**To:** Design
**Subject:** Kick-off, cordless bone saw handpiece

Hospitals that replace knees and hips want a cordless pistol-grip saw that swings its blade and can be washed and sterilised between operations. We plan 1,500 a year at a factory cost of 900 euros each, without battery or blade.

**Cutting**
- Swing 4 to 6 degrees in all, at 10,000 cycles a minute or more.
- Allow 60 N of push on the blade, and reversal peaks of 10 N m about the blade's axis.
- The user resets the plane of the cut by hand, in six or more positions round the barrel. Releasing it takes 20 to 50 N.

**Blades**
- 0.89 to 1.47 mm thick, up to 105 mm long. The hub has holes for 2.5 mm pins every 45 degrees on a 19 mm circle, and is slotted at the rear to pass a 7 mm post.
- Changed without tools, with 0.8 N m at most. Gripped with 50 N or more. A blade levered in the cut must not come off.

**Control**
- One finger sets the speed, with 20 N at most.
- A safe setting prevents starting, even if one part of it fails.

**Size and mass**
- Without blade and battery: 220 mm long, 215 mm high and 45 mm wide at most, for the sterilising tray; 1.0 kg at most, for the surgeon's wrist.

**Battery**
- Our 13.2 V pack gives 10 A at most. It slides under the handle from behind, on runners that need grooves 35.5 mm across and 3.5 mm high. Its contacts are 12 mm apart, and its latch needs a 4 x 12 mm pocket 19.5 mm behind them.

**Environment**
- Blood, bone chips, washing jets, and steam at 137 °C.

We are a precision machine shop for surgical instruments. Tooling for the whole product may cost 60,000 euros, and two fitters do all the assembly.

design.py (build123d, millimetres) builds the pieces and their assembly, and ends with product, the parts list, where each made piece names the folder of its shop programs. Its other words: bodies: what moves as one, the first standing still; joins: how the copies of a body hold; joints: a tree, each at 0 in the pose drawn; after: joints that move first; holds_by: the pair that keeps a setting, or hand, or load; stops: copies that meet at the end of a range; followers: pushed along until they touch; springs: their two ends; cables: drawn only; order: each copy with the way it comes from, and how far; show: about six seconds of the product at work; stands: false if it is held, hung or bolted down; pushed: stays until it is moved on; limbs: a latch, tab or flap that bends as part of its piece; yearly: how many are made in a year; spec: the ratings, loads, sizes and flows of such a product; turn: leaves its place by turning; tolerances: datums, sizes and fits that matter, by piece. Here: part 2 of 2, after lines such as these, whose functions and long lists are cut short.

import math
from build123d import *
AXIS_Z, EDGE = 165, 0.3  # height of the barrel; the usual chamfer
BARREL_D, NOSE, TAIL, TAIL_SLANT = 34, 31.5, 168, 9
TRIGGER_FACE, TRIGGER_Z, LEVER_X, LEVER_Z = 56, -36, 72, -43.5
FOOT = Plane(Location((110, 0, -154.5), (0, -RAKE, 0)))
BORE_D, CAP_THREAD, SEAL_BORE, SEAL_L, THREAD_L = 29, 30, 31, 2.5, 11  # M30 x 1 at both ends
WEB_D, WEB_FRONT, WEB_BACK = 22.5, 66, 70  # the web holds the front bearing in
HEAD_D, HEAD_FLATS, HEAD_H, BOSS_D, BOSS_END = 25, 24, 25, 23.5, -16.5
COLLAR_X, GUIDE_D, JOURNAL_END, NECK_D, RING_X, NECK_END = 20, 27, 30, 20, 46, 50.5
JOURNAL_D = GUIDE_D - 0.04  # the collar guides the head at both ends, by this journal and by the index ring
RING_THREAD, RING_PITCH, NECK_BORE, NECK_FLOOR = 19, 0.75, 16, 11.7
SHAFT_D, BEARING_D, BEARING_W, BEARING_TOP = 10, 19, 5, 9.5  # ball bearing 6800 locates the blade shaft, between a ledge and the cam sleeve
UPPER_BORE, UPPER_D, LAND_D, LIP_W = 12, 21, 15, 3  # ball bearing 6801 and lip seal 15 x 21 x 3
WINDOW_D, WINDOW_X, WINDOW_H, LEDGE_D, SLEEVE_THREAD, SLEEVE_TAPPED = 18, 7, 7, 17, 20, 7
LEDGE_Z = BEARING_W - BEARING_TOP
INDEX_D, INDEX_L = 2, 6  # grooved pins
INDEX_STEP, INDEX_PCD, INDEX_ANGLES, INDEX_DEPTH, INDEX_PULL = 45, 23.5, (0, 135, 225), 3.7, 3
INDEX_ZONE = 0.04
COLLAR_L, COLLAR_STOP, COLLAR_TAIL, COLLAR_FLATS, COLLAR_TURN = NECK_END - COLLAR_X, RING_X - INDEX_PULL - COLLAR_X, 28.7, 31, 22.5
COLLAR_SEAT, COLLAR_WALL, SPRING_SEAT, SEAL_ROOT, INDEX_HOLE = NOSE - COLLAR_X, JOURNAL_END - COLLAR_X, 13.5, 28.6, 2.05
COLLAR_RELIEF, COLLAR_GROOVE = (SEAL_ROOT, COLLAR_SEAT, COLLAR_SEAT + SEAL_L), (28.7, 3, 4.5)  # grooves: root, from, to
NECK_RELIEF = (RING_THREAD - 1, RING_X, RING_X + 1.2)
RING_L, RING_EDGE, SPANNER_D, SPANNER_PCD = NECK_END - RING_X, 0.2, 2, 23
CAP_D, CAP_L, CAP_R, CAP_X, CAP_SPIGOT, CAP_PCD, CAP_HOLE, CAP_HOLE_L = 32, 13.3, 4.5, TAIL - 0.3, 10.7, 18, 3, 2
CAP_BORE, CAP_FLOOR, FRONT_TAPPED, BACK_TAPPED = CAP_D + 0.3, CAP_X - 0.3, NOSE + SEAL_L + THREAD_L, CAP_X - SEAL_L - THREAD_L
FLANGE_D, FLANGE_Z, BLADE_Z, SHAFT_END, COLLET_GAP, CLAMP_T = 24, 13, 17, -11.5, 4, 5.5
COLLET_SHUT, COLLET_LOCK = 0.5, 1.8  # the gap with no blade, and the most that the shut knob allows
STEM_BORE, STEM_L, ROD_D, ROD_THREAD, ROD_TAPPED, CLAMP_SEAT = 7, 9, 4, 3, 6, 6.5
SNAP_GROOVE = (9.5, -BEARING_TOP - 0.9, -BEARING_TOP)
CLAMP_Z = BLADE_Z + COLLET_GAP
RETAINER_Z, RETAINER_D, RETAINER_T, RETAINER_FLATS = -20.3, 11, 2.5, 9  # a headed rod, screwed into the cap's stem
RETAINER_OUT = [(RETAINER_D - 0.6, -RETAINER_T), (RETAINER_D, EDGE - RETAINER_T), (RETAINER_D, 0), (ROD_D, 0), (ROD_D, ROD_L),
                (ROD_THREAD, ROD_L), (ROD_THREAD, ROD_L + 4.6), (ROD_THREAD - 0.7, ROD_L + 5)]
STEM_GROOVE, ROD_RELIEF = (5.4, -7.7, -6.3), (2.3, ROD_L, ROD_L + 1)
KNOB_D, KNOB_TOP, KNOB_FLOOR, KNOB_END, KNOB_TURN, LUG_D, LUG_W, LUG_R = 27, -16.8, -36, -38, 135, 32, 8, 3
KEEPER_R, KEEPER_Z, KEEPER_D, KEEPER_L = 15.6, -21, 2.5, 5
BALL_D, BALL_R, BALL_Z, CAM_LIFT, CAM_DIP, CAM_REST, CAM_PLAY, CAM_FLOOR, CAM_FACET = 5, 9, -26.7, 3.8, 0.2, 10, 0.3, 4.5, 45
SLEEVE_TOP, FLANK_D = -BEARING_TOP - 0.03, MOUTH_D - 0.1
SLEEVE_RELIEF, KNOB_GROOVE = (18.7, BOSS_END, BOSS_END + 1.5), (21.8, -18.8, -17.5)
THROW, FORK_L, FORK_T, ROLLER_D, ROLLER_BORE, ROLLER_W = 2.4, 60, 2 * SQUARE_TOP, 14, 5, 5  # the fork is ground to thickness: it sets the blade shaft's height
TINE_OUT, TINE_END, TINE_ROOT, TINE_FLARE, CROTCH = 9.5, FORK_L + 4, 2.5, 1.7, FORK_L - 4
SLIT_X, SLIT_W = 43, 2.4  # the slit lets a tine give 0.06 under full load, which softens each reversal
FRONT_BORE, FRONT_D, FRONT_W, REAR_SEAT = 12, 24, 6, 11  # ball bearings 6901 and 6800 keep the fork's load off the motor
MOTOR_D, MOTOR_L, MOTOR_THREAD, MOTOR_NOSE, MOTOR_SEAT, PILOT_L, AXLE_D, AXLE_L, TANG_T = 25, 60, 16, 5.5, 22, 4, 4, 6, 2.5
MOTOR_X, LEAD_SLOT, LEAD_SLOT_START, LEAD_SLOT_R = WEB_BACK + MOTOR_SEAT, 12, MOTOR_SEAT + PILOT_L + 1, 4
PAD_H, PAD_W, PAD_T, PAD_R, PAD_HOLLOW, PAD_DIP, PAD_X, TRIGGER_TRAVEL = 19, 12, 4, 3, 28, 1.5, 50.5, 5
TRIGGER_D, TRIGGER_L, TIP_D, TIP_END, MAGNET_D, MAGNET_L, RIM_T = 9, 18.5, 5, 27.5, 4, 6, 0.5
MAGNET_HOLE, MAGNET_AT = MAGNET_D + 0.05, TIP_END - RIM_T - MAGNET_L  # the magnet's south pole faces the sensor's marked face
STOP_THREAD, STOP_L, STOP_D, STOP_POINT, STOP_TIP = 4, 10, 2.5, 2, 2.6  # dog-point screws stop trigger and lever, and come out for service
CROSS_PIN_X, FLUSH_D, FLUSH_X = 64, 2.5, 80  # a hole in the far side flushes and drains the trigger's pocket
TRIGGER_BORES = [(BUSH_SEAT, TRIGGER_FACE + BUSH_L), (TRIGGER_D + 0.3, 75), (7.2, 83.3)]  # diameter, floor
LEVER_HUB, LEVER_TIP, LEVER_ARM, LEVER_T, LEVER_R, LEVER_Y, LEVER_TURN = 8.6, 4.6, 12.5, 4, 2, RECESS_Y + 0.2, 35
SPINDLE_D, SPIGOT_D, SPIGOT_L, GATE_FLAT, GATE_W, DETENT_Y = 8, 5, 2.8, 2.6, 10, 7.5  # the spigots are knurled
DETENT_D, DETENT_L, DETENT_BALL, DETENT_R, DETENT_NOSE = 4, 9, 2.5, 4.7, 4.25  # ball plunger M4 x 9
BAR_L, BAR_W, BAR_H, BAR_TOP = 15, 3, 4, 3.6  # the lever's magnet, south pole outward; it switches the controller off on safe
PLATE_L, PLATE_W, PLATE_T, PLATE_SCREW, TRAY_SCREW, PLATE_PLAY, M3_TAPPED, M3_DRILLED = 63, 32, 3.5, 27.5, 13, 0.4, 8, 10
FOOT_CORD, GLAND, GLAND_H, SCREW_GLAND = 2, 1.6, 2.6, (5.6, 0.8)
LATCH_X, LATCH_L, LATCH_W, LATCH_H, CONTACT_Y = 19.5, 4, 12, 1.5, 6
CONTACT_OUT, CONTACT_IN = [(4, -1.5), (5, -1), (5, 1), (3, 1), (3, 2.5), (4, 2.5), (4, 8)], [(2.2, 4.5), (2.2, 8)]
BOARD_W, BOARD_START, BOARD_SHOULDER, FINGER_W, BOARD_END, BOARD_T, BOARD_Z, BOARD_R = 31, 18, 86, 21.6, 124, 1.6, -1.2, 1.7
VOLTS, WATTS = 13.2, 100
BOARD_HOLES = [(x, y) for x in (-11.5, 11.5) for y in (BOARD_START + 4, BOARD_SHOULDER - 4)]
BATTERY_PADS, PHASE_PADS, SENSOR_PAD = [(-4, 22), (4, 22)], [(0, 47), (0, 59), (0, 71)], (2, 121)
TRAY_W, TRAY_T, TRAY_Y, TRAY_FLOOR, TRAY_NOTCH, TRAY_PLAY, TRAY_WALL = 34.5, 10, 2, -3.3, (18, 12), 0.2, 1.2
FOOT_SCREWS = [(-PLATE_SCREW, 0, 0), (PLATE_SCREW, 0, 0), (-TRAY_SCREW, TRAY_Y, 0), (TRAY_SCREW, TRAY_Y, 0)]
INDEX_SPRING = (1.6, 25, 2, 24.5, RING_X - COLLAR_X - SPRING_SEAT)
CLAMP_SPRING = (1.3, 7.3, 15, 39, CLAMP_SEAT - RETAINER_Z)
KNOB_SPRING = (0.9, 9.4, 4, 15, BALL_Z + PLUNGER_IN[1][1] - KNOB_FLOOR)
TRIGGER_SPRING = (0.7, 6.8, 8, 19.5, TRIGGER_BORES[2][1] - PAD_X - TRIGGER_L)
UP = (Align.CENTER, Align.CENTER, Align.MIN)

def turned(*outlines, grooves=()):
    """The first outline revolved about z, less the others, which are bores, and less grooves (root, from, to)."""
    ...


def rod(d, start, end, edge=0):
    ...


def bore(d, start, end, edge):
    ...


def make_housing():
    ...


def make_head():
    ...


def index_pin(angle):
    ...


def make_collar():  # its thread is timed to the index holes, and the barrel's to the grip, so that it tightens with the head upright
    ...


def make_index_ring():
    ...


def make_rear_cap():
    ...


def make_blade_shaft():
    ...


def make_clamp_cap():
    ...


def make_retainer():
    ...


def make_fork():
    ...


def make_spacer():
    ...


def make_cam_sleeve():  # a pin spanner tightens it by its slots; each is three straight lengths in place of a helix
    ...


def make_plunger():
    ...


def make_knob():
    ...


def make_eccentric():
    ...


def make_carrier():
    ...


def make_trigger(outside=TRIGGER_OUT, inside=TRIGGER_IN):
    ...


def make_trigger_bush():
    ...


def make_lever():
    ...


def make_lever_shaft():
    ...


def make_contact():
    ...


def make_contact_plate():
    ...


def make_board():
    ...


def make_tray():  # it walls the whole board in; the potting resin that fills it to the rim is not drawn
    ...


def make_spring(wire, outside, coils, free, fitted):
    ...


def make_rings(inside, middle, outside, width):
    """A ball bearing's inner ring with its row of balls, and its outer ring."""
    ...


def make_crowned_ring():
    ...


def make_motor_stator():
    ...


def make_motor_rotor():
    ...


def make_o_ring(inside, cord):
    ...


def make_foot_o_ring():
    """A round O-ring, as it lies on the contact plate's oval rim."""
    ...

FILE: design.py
def make_grooved_pin(d, length, start, end):
    """Three grooves run from start to end; the ridges beside them bite into the hole."""
    blank = turned(rod(d, 0, length, 0.2))
    with BuildPart() as pin:
        add(blank)
        with Locations((0, 0, start)):
            for side in (-17, 17):
                with PolarLocations(0.43 * d + 0.04, 3, side):
                    Cylinder(0.07 * d, end - start, align=UP)
            with PolarLocations(d / 2, 3):
                Box(0.2 * d, 0.2 * d, end - start, rotation=(0, 0, 45), align=UP, mode=Mode.SUBTRACT)
    return pin.part

def make_lip_seal():
    """Its lip and its hollow face outward, so that steam and wash water press it shut."""
    return turned(rod(UPPER_D + 0.08, 0, LIP_W), [(18, 0), (18, 0.3), (LAND_D + 1, 0.3), (LAND_D, 1.6), (LAND_D, 2.2), (LAND_D + 0.8, 2.6), (18, 1.4), (19, 1.4), (19, LIP_W)])


def make_snap_ring():
    blank = turned(rod(12, 0, 0.8), rod(SNAP_GROOVE[0], 0, 0.8))
    with BuildPart() as ring:
        add(blank)
        Box(1.5, 7, 2, align=(Align.CENTER, Align.MAX, Align.CENTER), mode=Mode.SUBTRACT)
    return ring.part


def make_screw(outline, key, deep):
    blank = turned(outline)
    with BuildPart() as screw:
        add(blank)
        with BuildSketch(Plane.XY.offset(outline[-1][1])):
            RegularPolygon(key / 2, 6, major_radius=False)
        extrude(amount=-deep, mode=Mode.SUBTRACT)
    return screw.part


def make_ball_plunger():
    blank = turned(rod(DETENT_D, -DETENT_L, 0, 0.3), rod(DETENT_BALL + 0.1, -5.5, -0.15) + rod(DETENT_BALL - 0.03, -0.15, 0))
    with BuildPart() as body:
        add(blank)
        with Locations((0, 0, -DETENT_L)):
            Box(2 * DETENT_D, 0.6, 1.4, mode=Mode.SUBTRACT)
    return body.part


def at(x=0, y=0, z=0):
    return [x, y, AXIS_Z + z]


def upright(z=0):
    return Location(at(z=z))


def lying(x, y=0, z=0, turn=0):
    return Location(at(x, y, z), (0, 90, 0)) * Rot(0, 0, turn)


IN_FOOT = upright() * FOOT.location

IN_TRAY = IN_FOOT * Pos(0, TRAY_Y) * Rot(90, 0, 0)
ON_BOARD = IN_TRAY * Pos(0, 0, BOARD_Z + BOARD_T)
ON_LEVER = Location(at(LEVER_X, 0, LEVER_Z), (90, 0, 0))

if __name__ == "__main__":
    shaft_inner, shaft_outer = make_rings(SHAFT_D, 12.9, BEARING_D, BEARING_W)
    front_inner, front_outer = make_rings(FRONT_BORE, 15.8, FRONT_D, FRONT_W)
    upper_inner, upper_outer = make_rings(UPPER_BORE, 14.9, UPPER_D, BEARING_W)
    lever, contact, ball, body_seal = make_lever(), make_contact(), Sphere(BALL_D / 2), make_o_ring(28, 1.5)

    index_dowel, screw_seal = make_grooved_pin(INDEX_D, INDEX_L, 0.5, INDEX_L / 2), make_o_ring(3.5, 1)
    stop_screw = make_screw([(STOP_D - 0.4, -STOP_L), *rod(STOP_D, 0.2 - STOP_L, STOP_POINT - STOP_L), (3.1, STOP_POINT - STOP_L), *rod(STOP_THREAD, STOP_POINT + 0.45 - STOP_L, 0)], 2, 2.5)
    knob_screw = make_screw([(1.9, -KEEPER_L), (KEEPER_D, 0.3 - KEEPER_L), (KEEPER_D, 0)], 1.3, 1.9)
    foot_screw = make_screw([(2.4, -10), (3, -9.7), (3, -1.86), (6.72, 0)], 2, 1.3)
    board_screw = make_screw([(1.9, -5), (2.5, -4.7), (2.5, 0), (4.5, 0), (4.5, 2.5)], 2, 1.3)
    bearing_places = [upright(-BEARING_TOP), lying(WEB_BACK + REAR_SEAT)]
    assembly = Compound(children=[
        upright() * make_housing(),  # Housing-1
        lying(COLLAR_X, turn=COLLAR_TURN) * make_collar(),  # Collar-1
        lying(CAP_X) * make_rear_cap(),  # Rear cap-1
        *[lying(x) * body_seal for x in (NOSE + SEAL_L / 2, CAP_X - SEAL_L / 2 - 0.15)],  # Barrel O-ring
        lying(COLLAR_X + sum(COLLAR_GROOVE[1:]) / 2) * make_o_ring(GUIDE_D, 1),  # Neck O-ring-1
        upright() * make_head(),  # Head-1
        *[lying(*index_pin(a)) * index_dowel for a in INDEX_ANGLES],  # Index pin
        lying(COLLAR_X + SPRING_SEAT) * make_spring(*INDEX_SPRING),  # Index spring-1
        lying(RING_X) * make_index_ring(),  # Index ring-1
        upright(BEARING_TOP) * make_lip_seal(),  # Lip seal-1
        *[place * shaft_outer for place in bearing_places],  # Shaft bearing outer
        *[place * shaft_inner for place in bearing_places],  # Shaft bearing inner
        upright(BEARING_TOP - BEARING_W) * upper_outer,  # Upper bearing outer-1
        upright(BEARING_TOP - BEARING_W) * upper_inner,  # Upper bearing inner-1
        upright() * make_blade_shaft(),  # Blade shaft-1
        upright() * make_fork(),  # Fork-1
        upright(LEDGE_Z) * make_spacer(),  # Spacer-1
        upright(-BEARING_TOP - 0.8) * make_snap_ring(),  # Snap ring-1
        upright(CLAMP_Z) * make_clamp_cap(),  # Clamp cap-1
        upright(CLAMP_Z + sum(STEM_GROOVE[1:]) / 2) * make_o_ring(STEM_GROOVE[0], 1),  # Stem O-ring-1
        upright(RETAINER_Z) * make_spring(*CLAMP_SPRING),  # Clamp spring-1
        upright(RETAINER_Z) * make_retainer(),  # Retainer-1
        upright() * make_cam_sleeve(),  # Cam sleeve-1
        upright(sum(KNOB_GROOVE[1:]) / 2) * make_o_ring(KNOB_GROOVE[0], 1),  # Knob O-ring-1
        upright(BALL_Z) * make_plunger(),  # Plunger-1
        *[upright(BALL_Z) * place * ball for place in PolarLocations(BALL_R, 2)],  # Cam ball
        upright(KNOB_FLOOR) * make_spring(*KNOB_SPRING),  # Knob spring-1
        upright() * make_knob(),  # Knob-1
        Location(at(-KEEPER_R, 0, KEEPER_Z), (0, -90, 0)) * knob_screw,  # Knob screw-1
        lying(WEB_BACK) * make_carrier(),  # Carrier-1
        lying(WEB_BACK) * front_outer,  # Front bearing outer-1
        lying(WEB_BACK) * front_inner,  # Front bearing inner-1
        lying(WEB_BACK) * make_eccentric(),  # Eccentric-1
        lying(FORK_L - ROLLER_W / 2, 0, THROW) * turned(rod(8, 0, ROLLER_W), bore(ROLLER_BORE, 0, ROLLER_W, 0.3)),  # Drive bearing inner-1
        lying(FORK_L, 0, THROW) * make_crowned_ring(),  # Drive bearing outer-1
        lying(MOTOR_X) * make_motor_stator(),  # Motor stator-1
        lying(MOTOR_X) * make_motor_rotor(),  # Motor rotor-1
        lying(TRIGGER_FACE, 0, TRIGGER_Z) * make_trigger_bush(),  # Trigger bush-1
        lying(PAD_X, 0, TRIGGER_Z) * make_trigger(),  # Trigger-1
        lying(PAD_X + MAGNET_AT, 0, TRIGGER_Z) * turned(rod(MAGNET_D, 0, MAGNET_L, 0.15)),  # Magnet-1
        lying(PAD_X + TRIGGER_L, 0, TRIGGER_Z) * make_spring(*TRIGGER_SPRING),  # Trigger spring-1
        Location(at(CROSS_PIN_X, STOP_TIP + STOP_L, TRIGGER_Z), (-90, 0, 0)) * stop_screw,  # Trigger pin-1
        ON_LEVER * make_lever_shaft(),  # Lever shaft-1
        ON_LEVER * Pos(BAR_TOP - BAR_H / 2) * Box(BAR_H, BAR_W, BAR_L),  # Lever magnet-1
        *[ON_LEVER * Rot(side, 0, 180) * Pos(0, 0, LEVER_Y) * lever for side in (0, 180)],  # Mode lever
        lying(LEVER_X - DETENT_NOSE, DETENT_Y, LEVER_Z) * make_ball_plunger(),  # Ball plunger body-1
        lying(LEVER_X - DETENT_R, DETENT_Y, LEVER_Z) * Sphere(DETENT_BALL / 2),  # Ball plunger ball-1
        Location(at(LEVER_X - STOP_TIP - STOP_L, -DETENT_Y, LEVER_Z), (0, -90, 0)) * stop_screw,  # Stop pin-1
        IN_FOOT * make_contact_plate(),  # Contact plate-1
        *[IN_FOOT * Pos(0, y) * contact for y in (-CONTACT_Y, CONTACT_Y)],  # Contact
        IN_FOOT * Pos(0, 0, PLATE_T + GLAND_H / 2) * make_foot_o_ring(),  # Foot O-ring-1
        *[IN_FOOT * Pos(x, TRAY_Y, PLATE_T + SCREW_GLAND[1] / 2) * screw_seal for x in (-TRAY_SCREW, TRAY_SCREW)],  # Screw O-ring
        *[IN_FOOT * Location(place, (180, 0, 0)) * foot_screw for place in FOOT_SCREWS],  # Foot screw
        IN_TRAY * make_tray(),  # Controller tray-1
        IN_TRAY * Pos(0, 0, BOARD_Z) * make_board(),  # Controller board-1
        *[ON_BOARD * Pos(x, y) * board_screw for x, y in BOARD_HOLES],  # Board screw
    ])


def copies(name, count):
    return [f"{name}-{k + 1}" for k in range(count)]


def made(folder, material, finish="stainless steel", **more):
    return {"folder": folder, "material": material, "finish": finish, **more}


def bought(name, material=None, finish="stainless steel", **more):
    return {"bought": name, "finish": finish, **({"material": material} if material else {}), **more}


def thread(male, d, pitch, start, end):
    start, end = [p if isinstance(p, list) else [0, 0, p] for p in (start, end)]
    return {"male": male, "d": d, "pitch": pitch, "from": start, "to": end}


def spring(name, fixed, start, moving, end):
    return {"copy": name, "from": [fixed, start], "to": [moving, end]}


def put(names, way, travel):
    return {"put": [names] if isinstance(names, str) else names, "from": list(way), "travel": travel}


def lead(place, *point, way=(0, 0, 1)):
    return ["frame", list((place * Pos(*point)).position), list((Rot(place.orientation) * Pos(way)).position)]


def motor_lead(y, pad, d, finish):
    z = -math.sqrt((MOTOR_D / 2 + 1) ** 2 - y ** 2)
    return {"d": d, "finish": finish, "through": [
        ["frame", at(MOTOR_X + MOTOR_L, y, -7), [1, 0, 0]], ["frame", at(MOTOR_X + MOTOR_L - 1, y, z), [-1, 0, 0]], ["frame", at(MOTOR_X + 14, y, z), [-1, 0, 0]],
        lead(ON_BOARD, y, BOARD_END + 6, 7, way=(0, -1, 0)), lead(ON_BOARD, y, pad[1] + 5, 7, way=(0, -1, 0)), lead(ON_BOARD, *pad, 0, way=(0, 0, -1))]}


X, Y, Z, BACK, LEFT, DOWN = [1, 0, 0], [0, 1, 0], [0, 0, 1], [-1, 0, 0], [0, -1, 0], [0, 0, -1]
FOOT_UP, FOOT_DOWN = list(FOOT.z_dir), list(-FOOT.z_dir)
SWING = math.degrees(math.asin(THROW / FORK_L))
MOTOR = f"autoclavable brushless motor {MOTOR_D} x {MOTOR_L} with Hall sensors, {VOLTS} V {WATTS} W, 12000 rpm, nose M16 x 1, tang on its axle"
ROLLER, DETENT = "crowned ball bearing 5 x 14 x 5, stainless", "ball plunger M4 x 9, slot, stainless, 8.5 to 14 N"
STOP_SCREW = bought(f"dog-point screw ISO 4028 M{STOP_THREAD} x {STOP_L}, stainless", "stainless steel", grams=0.7, threads=[thread(True, STOP_THREAD, 0.7, 0, STOP_POINT - STOP_L)])
FREE_CUTTING, HARDENING, WIRE = "stainless steel 303", "stainless steel 420", "stainless spring steel 301"

product = {
    "name": "Oscillating bone saw handpiece",
    "yearly": 1500,
    "stands": False,
    "pieces": {
        "Housing": made("housing", "aluminium 6061-T6", "anodised aluminium", threads=[
            thread(False, CAP_THREAD, 1, [NOSE + SEAL_L, 0, 0], [FRONT_TAPPED, 0, 0]), thread(False, CAP_THREAD, 1, [CAP_X - SEAL_L, 0, 0], [BACK_TAPPED, 0, 0])]),
        "Collar": made("collar", FREE_CUTTING, threads=[thread(True, CAP_THREAD, 1, COLLAR_RELIEF[2], COLLAR_STOP)]),
        "Rear cap": made("rear_cap", FREE_CUTTING, threads=[thread(True, CAP_THREAD, 1, -SEAL_L, -CAP_SPIGOT)]),
        "Head": made("head", HARDENING, threads=[
            thread(True, RING_THREAD, RING_PITCH, [NECK_RELIEF[2], 0, 0], [NECK_END, 0, 0]), thread(False, SLEEVE_THREAD, 1, BOSS_END, BOSS_END + SLEEVE_TAPPED)]),
        "Index ring": made("index_ring", "phosphor bronze", "bronze", threads=[thread(False, RING_THREAD, RING_PITCH, 0, RING_L)]),
        "Blade shaft": made("blade_shaft", HARDENING),
        "Fork": made("fork", HARDENING),
        "Spacer": made("spacer", FREE_CUTTING),
        "Clamp cap": made("clamp_cap", HARDENING, threads=[thread(False, ROD_THREAD, 0.5, -STEM_L, ROD_TAPPED - STEM_L)]),
        "Retainer": made("retainer", FREE_CUTTING, threads=[thread(True, ROD_THREAD, 0.5, ROD_RELIEF[2], RETAINER_OUT[-1][1])]),
        "Cam sleeve": made("cam_sleeve", HARDENING, threads=[thread(True, SLEEVE_THREAD, 1, SLEEVE_RELIEF[2], SLEEVE_TOP - 1.5)]),
        "Plunger": made("plunger", HARDENING),
        "Knob": made("knob", FREE_CUTTING),
        "Eccentric": made("eccentric", HARDENING),
        "Carrier": made("carrier", "aluminium 6061-T6", "aluminium"),
        "Trigger": made("trigger", "stainless steel 304", "polished stainless steel", set=True),
        "Trigger bush": made("trigger_bush", "PPSU", "light grey plastic"),
        "Mode lever": made("mode_lever", FREE_CUTTING),
        "Lever shaft": made("lever_shaft", FREE_CUTTING),
        "Contact plate": made("contact_plate", "PPSU", "black plastic"),
        "Contact": made("contact", "phosphor bronze", "gold"),
        "Controller tray": made("controller_tray", "aluminium 6061-T6", "aluminium"),
        "Controller board": made("controller_board", "FR4", "green"),
        "Index spring": made("index_spring", WIRE),
        "Clamp spring": made("clamp_spring", WIRE),
        "Knob spring": made("knob_spring", WIRE),
        "Trigger spring": made("trigger_spring", WIRE),
        "Motor stator": bought(MOTOR, "stainless steel", grams=100, threads=[thread(True, MOTOR_THREAD, 1, 0, -MOTOR_NOSE)]),
        "Motor rotor": bought(MOTOR, "stainless steel", grams=30),
        # The ball bearings are shielded, and have a grease that suits steam and EPDM
        "Shaft bearing outer": bought("BEARING 6800", "stainless steel"),
        "Shaft bearing inner": bought("BEARING 6800", "stainless steel"),
        "Upper bearing outer": bought("BEARING 6801", "stainless steel"),
        "Upper bearing inner": bought("BEARING 6801", "stainless steel"),
        "Front bearing outer": bought("BEARING 6901", "stainless steel"),
        "Front bearing inner": bought("BEARING 6901", "stainless steel"),
        "Drive bearing outer": bought(ROLLER, "hardened stainless steel", grams=3),
        "Drive bearing inner": bought(ROLLER, "hardened stainless steel", grams=1),
        "Ball plunger body": bought(DETENT, "stainless steel", grams=0.7, threads=[thread(True, DETENT_D, 0.7, -DETENT_L, 0)]),
        "Ball plunger ball": bought(DETENT, "hardened stainless steel", grams=0.06),
        "Snap ring": bought("flat snap ring for shaft 10, groove 9.5, 0.8 thick", WIRE, grams=0.25, flexible=True),
        "Lip seal": bought("spring-loaded shaft seal 15 x 21 x 3, PTFE, for steam", "PTFE", "black plastic", grams=0.9),
        "Barrel O-ring": bought("ORING 28x1.5", "rubber EPDM", "black rubber"),
        "Neck O-ring": bought("ORING 27x1", "rubber EPDM", "black rubber"),
        "Stem O-ring": bought("ORING 5.5x1", "rubber EPDM", "black rubber"),
        "Knob O-ring": bought("ORING 22x1", "rubber EPDM", "black rubber"),
        "Screw O-ring": bought("ORING 3.5x1", "rubber EPDM", "black rubber"),
        "Foot O-ring": bought("O-ring 38 x 2, silicone", "silicone", "red rubber", grams=0.5),
        "Index pin": bought(f"grooved pin {INDEX_D} x {INDEX_L}, half-length grooves, hardened stainless, ISO 8741", "hardened stainless steel", grams=0.15),
        "Stop pin": STOP_SCREW,
        "Trigger pin": STOP_SCREW,
        "Cam ball": bought("BALL 5", "hardened stainless steel"),
        "Magnet": bought("MAGNET 4x6", "samarium cobalt"),
        "Lever magnet": bought(f"block magnet {BAR_L} x {BAR_W} x {BAR_H}, samarium cobalt, magnetised through {BAR_H}", "samarium cobalt", grams=1.5),
        "Knob screw": bought("ISO4026 M2.5x5", "stainless steel"),  # it clamps nothing: its tip runs in the sleeve's groove, and keeps the knob on
        "Foot screw": bought("ISO10642 M3x10", "stainless steel"),  # with a locking patch
        "Board screw": bought("ISO4762 M2.5x5", "stainless steel"),  # with a locking patch
    },
    "bodies": {
        "frame": ["Housing-1"],
        "head": ["Head-1", *copies("Index pin", 3), "Index ring-1", "Lip seal-1", "Upper bearing outer-1", "Shaft bearing outer-1", "Cam sleeve-1", "Knob O-ring-1"],
        "blade shaft": ["Blade shaft-1", "Upper bearing inner-1", "Shaft bearing inner-1", "Fork-1", "Spacer-1", "Snap ring-1", "Clamp spring-1"],
        "clamp": ["Clamp cap-1", "Stem O-ring-1", "Retainer-1"],
        "knob": ["Knob-1", "Knob screw-1", "Knob spring-1"],
        "plunger": ["Plunger-1", *copies("Cam ball", 2)],
        "rotor": ["Motor rotor-1", "Eccentric-1", "Front bearing inner-1", "Shaft bearing inner-2", "Drive bearing inner-1"],
        "roller": ["Drive bearing outer-1"],
        "trigger": ["Trigger-1", "Magnet-1"],
        "lever": ["Lever shaft-1", "Lever magnet-1", *copies("Mode lever", 2)],
        "detent": ["Ball plunger ball-1"],
    },
    "joins": [
        *[[pin, "Head-1", "press"] for pin in copies("Index pin", 3)],
        *[[hub, "Blade shaft-1", "press"] for hub in ("Fork-1", "Upper bearing inner-1", "Shaft bearing inner-1")],
        ["Lip seal-1", "Head-1", "press"], ["Front bearing outer-1", "Carrier-1", "press"],
        *[[ring, "Eccentric-1", "press"] for ring in ("Front bearing inner-1", "Shaft bearing inner-2", "Drive bearing inner-1")],
        ["Trigger-1", "Magnet-1", "stake"], ["Lever magnet-1", "Lever shaft-1", "glue"],
        *[[lever, "Lever shaft-1", "press"] for lever in copies("Mode lever", 2)],
        *[[contact, "Contact plate-1", "overmould"] for contact in copies("Contact", 2)],
        # These are threads, locked and sealed with a removable compound that bears steam
        ["Collar-1", "Housing-1", "glue"], ["Rear cap-1", "Housing-1", "glue"], ["Ball plunger body-1", "Housing-1", "glue"], ["Index ring-1", "Head-1", "glue"],
        ["Cam sleeve-1", "Head-1", "glue"], ["Retainer-1", "Clamp cap-1", "glue"], ["Knob screw-1", "Knob-1", "glue"], ["Motor stator-1", "Carrier-1", "glue"],
        ["Trigger pin-1", "Housing-1", "glue"], ["Stop pin-1", "Housing-1", "glue"],
    ],

    "joints": [
        {"name": "motor", "type": "hinge", "on": "frame", "moves": "rotor", "at": at(MOTOR_X), "axis": X},
        {"name": "roller", "type": "hinge", "on": "rotor", "moves": "roller", "at": at(FORK_L, 0, THROW), "axis": X},
        {"name": "head", "type": "turn-slide", "on": "frame", "moves": "head", "at": at(JOURNAL_END), "axis": BACK,
         "range": {"slide": [0, INDEX_PULL], "turn": [-180, 180]}, "after": {"head.slide": INDEX_PULL}, "holds_by": ["Index pin-1", "Collar-1"]},
        {"name": "swing", "type": "hinge", "on": "head", "moves": "blade shaft", "at": at(), "axis": Z, "range": [-SWING - 0.1, SWING + 0.1]},
        {"name": "knob", "type": "hinge", "on": "head", "moves": "knob", "at": at(z=KNOB_TOP), "axis": DOWN, "range": [0, KNOB_TURN], "holds_by": ["Cam ball-1", "Cam sleeve-1"]},
        {"name": "cam", "type": "slide", "on": "knob", "moves": "plunger", "at": at(z=BALL_Z), "axis": Z, "range": [-CAM_LIFT - CAM_DIP - 2 * CAM_PLAY, CAM_DIP + CAM_PLAY]},
        {"name": "clamp", "type": "slide", "on": "blade shaft", "moves": "clamp", "at": at(z=BLADE_Z), "axis": Z, "range": [COLLET_SHUT - COLLET_GAP, CAM_DIP + CAM_PLAY]},
        {"name": "trigger", "type": "slide", "on": "frame", "moves": "trigger", "at": at(TRIGGER_FACE, 0, TRIGGER_Z), "axis": X, "range": [0, TRIGGER_TRAVEL]},
        {"name": "lever", "type": "hinge", "on": "frame", "moves": "lever", "at": at(LEVER_X, 0, LEVER_Z), "axis": Y, "range": [0, LEVER_TURN], "holds_by": ["Ball plunger ball-1", "Lever shaft-1"]},
        {"name": "detent", "type": "slide", "on": "frame", "moves": "detent", "at": at(LEVER_X - DETENT_R, DETENT_Y, LEVER_Z), "axis": BACK, "range": [0, 0.8]},
    ],
    "stops": [
        {"joint": "head.slide", "at": 0, "between": ["Head-1", "Collar-1"]},
        {"joint": "head.slide", "at": INDEX_PULL, "between": ["Index ring-1", "Collar-1"]},
        *[{"joint": "knob", "at": end, "between": ["Cam ball-1", "Cam sleeve-1"]} for end in (0, KNOB_TURN)],
        *[{"joint": "trigger", "at": end, "between": ["Trigger-1", "Trigger pin-1"]} for end in (0, TRIGGER_TRAVEL)],
        *[{"joint": "lever", "at": end, "between": ["Lever shaft-1", "Stop pin-1"]} for end in (0, LEVER_TURN)],
    ],
    "limbs": [{"name": "tine", "of": "Fork-1", "box": [[SLIT_X + SLIT_W, 0, -FORK_T], [TINE_END + 1, TINE_OUT + 1, FORK_T]], "at": [SLIT_X + SLIT_W, SLIT_W, 0], "axis": Z, "range": [0, 0.25]}],
    "followers": [
        {"joint": "swing", "between": ["Fork-1", "Drive bearing outer-1"], "toward": 1},  # the bearing drives it both ways, and no spring returns it
        {"joint": "tine", "between": ["tine", "Drive bearing outer-1"], "toward": -1},
        {"joint": "cam", "between": ["Cam ball-1", "Cam sleeve-1"], "pushed": True},
        {"joint": "clamp", "between": ["Retainer-1", "Plunger-1"], "pushed": True},  # its spring takes the cap on from the lips to the blade
        {"joint": "detent", "between": ["Ball plunger ball-1", "Lever shaft-1"], "toward": -1},
    ],
    "springs": [
        spring("Index spring-1", "frame", at(COLLAR_X + SPRING_SEAT), "head", at(RING_X)),
        spring("Clamp spring-1", "clamp", at(z=RETAINER_Z), "blade shaft", at(z=CLAMP_SEAT)),
        spring("Knob spring-1", "knob", at(z=KNOB_FLOOR), "plunger", at(z=KNOB_FLOOR + KNOB_SPRING[4])),
        spring("Trigger spring-1", "trigger", at(PAD_X + TRIGGER_L, 0, TRIGGER_Z), "frame", at(TRIGGER_BORES[2][1], 0, TRIGGER_Z)),
    ],
    "cables": [  # the motor's leads have a loop of 140 in the grip, so that they are soldered outside it
        *[{"d": 2, "finish": finish, "through": [lead(IN_FOOT, 0, y, CONTACT_OUT[-1][1]), lead(ON_BOARD, pad[0], BOARD_START - 4, 7, way=(0, 1, 0.5)), lead(ON_BOARD, *pad, 0, way=(0, 0, -1))]}
          for y, pad, finish in zip((-CONTACT_Y, CONTACT_Y), BATTERY_PADS, ("red rubber", "black rubber"))],
        *[motor_lead(y, pad, 1.7, finish) for y, pad, finish in zip((-4, -2, 0), PHASE_PADS, ("brown rubber", "blue rubber", "purple rubber"))],
        motor_lead(SENSOR_PAD[0], SENSOR_PAD, 1.8, "grey rubber"),  # five cores, for the rotor's sensors
    ],
    "order": [
        put("Housing-1", Z, 10),
        {"group": "lever", "steps": [put("Lever shaft-1", Y, 10), put("Lever magnet-1", X, 10)]},
        put("@lever", Y, 40), put("Mode lever-1", LEFT, 10), put("Mode lever-2", Y, 10),
        put("Stop pin-1", BACK, 20), put(["Ball plunger body-1", "Ball plunger ball-1"], BACK, 20),
        put("Trigger bush-1", BACK, 15), put("Trigger spring-1", BACK, 35),
        {"group": "trigger", "steps": [put("Trigger-1", BACK, 10), put("Magnet-1", X, 10)]},
        put("@trigger", BACK, 30), put("Trigger pin-1", Y, 30),
        {"group": "drive", "steps": [
            put("Carrier-1", X, 10),
            {"group": "crank", "steps": [
                put("Eccentric-1", BACK, 10), put(["Front bearing outer-1", "Front bearing inner-1"], X, 20),
                put(["Shaft bearing outer-2", "Shaft bearing inner-2"], X, 10), put(["Drive bearing outer-1", "Drive bearing inner-1"], BACK, 10)]},
            put("@crank", BACK, 20), put(["Motor stator-1", "Motor rotor-1"], X, 80)]},
        put("@drive", X, 125),
        {"group": "cap", "steps": [put("Rear cap-1", X, 10), put("Barrel O-ring-2", BACK, 15)]},
        put("@cap", X, 20),
        {"group": "head", "steps": [
            put("Head-1", BACK, 10), put(copies("Index pin", 3), X, 30),
            {"group": "collar", "steps": [put("Collar-1", X, 10), put("Neck O-ring-1", BACK, 10), put("Barrel O-ring-1", X, 15)]},
            put("@collar", X, 35), put("Index spring-1", X, 20), put("Index ring-1", X, 10), put("Fork-1", X, 65),
            {"group": "shaft", "steps": [put("Blade shaft-1", Z, 10), put("Lip seal-1", DOWN, 30), put(["Upper bearing outer-1", "Upper bearing inner-1"], DOWN, 25)]},
            put("@shaft", Z, 30), put("Spacer-1", DOWN, 20), put(["Shaft bearing outer-1", "Shaft bearing inner-1"], DOWN, 15), put("Snap ring-1", DOWN, 10),
            {"group": "clamp", "steps": [put("Clamp cap-1", Z, 10), put("Stem O-ring-1", DOWN, 10)]},
            put("@clamp", Z, 15), put("Clamp spring-1", DOWN, 30), put("Retainer-1", DOWN, 40), put("Plunger-1", BACK, 25),
            {"group": "cam", "steps": [put("Cam sleeve-1", DOWN, 10), put("Knob O-ring-1", Z, 15)]},
            put("@cam", DOWN, 30), *[put(ball, Vector(way).rotate(Axis.Z, -CAM_FACET / 2), 12) for ball, way in zip(copies("Cam ball", 2), (X, BACK))],
            put("Knob spring-1", DOWN, 15), put("Knob-1", DOWN, 25), put("Knob screw-1", BACK, 10)]},
        put("@head", BACK, 40),  # the collar is tightened on its shoulder
        {"group": "controller", "steps": [
            {"group": "plate", "steps": [put(copies("Contact", 2), FOOT_UP, 10), put("Contact plate-1", FOOT_DOWN, 10)]},  # moulded round them
            put("@plate", FOOT_DOWN, 10), put("Foot O-ring-1", FOOT_UP, 15), put(copies("Screw O-ring", 2), FOOT_UP, 15),
            put("Controller tray-1", FOOT_UP, 15), put(["Foot screw-3", "Foot screw-4"], FOOT_DOWN, 15),
            put("Controller board-1", LEFT, 15), put(copies("Board screw", 4), LEFT, 15)]},
        put("@controller", FOOT_DOWN, 140), put(["Foot screw-1", "Foot screw-2"], FOOT_DOWN, 20),
    ],
    "tolerances": {
        "Head": {"datums": [[JOURNAL_END, INDEX_PCD / 2, 0], [JOURNAL_END - INDEX_L, JOURNAL_D / 2, 0]],
                 "features": [{"at": list(index_pin(a)), "position": INDEX_ZONE} for a in INDEX_ANGLES]},
        "Collar": {"datums": [[INDEX_PCD / 2, 0, COLLAR_WALL], [GUIDE_D / 2, 0, COLLAR_WALL - 2]],
                   "features": [{"at": [hole.position.X, hole.position.Y, COLLAR_WALL + 1], "position": INDEX_ZONE}
                                for hole in PolarLocations(INDEX_PCD / 2, 360 // INDEX_STEP, COLLAR_TURN)]},
    },
    "spec": {
        "size": [197, None, None], "grams": 1100, "volts": VOLTS, "watts": WATTS, "ip": 66,
        "work": [{"drive": "motor", "by": "motor", "out": "swing", "travel": 2 * SWING, "newtons": 1200, "rated": 80}],
        "loads": [{"on": "Blade shaft-1", "newtons": 60, "way": X, "at": at(z=BLADE_Z)},  # the surgeon's push on the blade
                  {"joint": "swing", "newton_metres": 10}],  # the largest blade, reversed at full speed in the cut
    },
    "show": [
        {"move": {"knob": KNOB_TURN}, "seconds": 0.8},
        {"move": {"trigger": TRIGGER_TRAVEL}, "seconds": 0.3},
        {"move": {"motor": 2880}, "seconds": 2.2, "steady": True},
        {"move": {"trigger": 0}, "seconds": 0.3},
        {"move": {"lever": LEVER_TURN}, "seconds": 0.4},
        {"move": {"head.slide": INDEX_PULL}, "seconds": 0.3},
        {"move": {"head.turn": 2 * INDEX_STEP}, "seconds": 0.8},
        {"move": {"head.slide": 0}, "seconds": 0.3},
        {"move": {"knob": 0}, "seconds": 0.6},
    ],
}
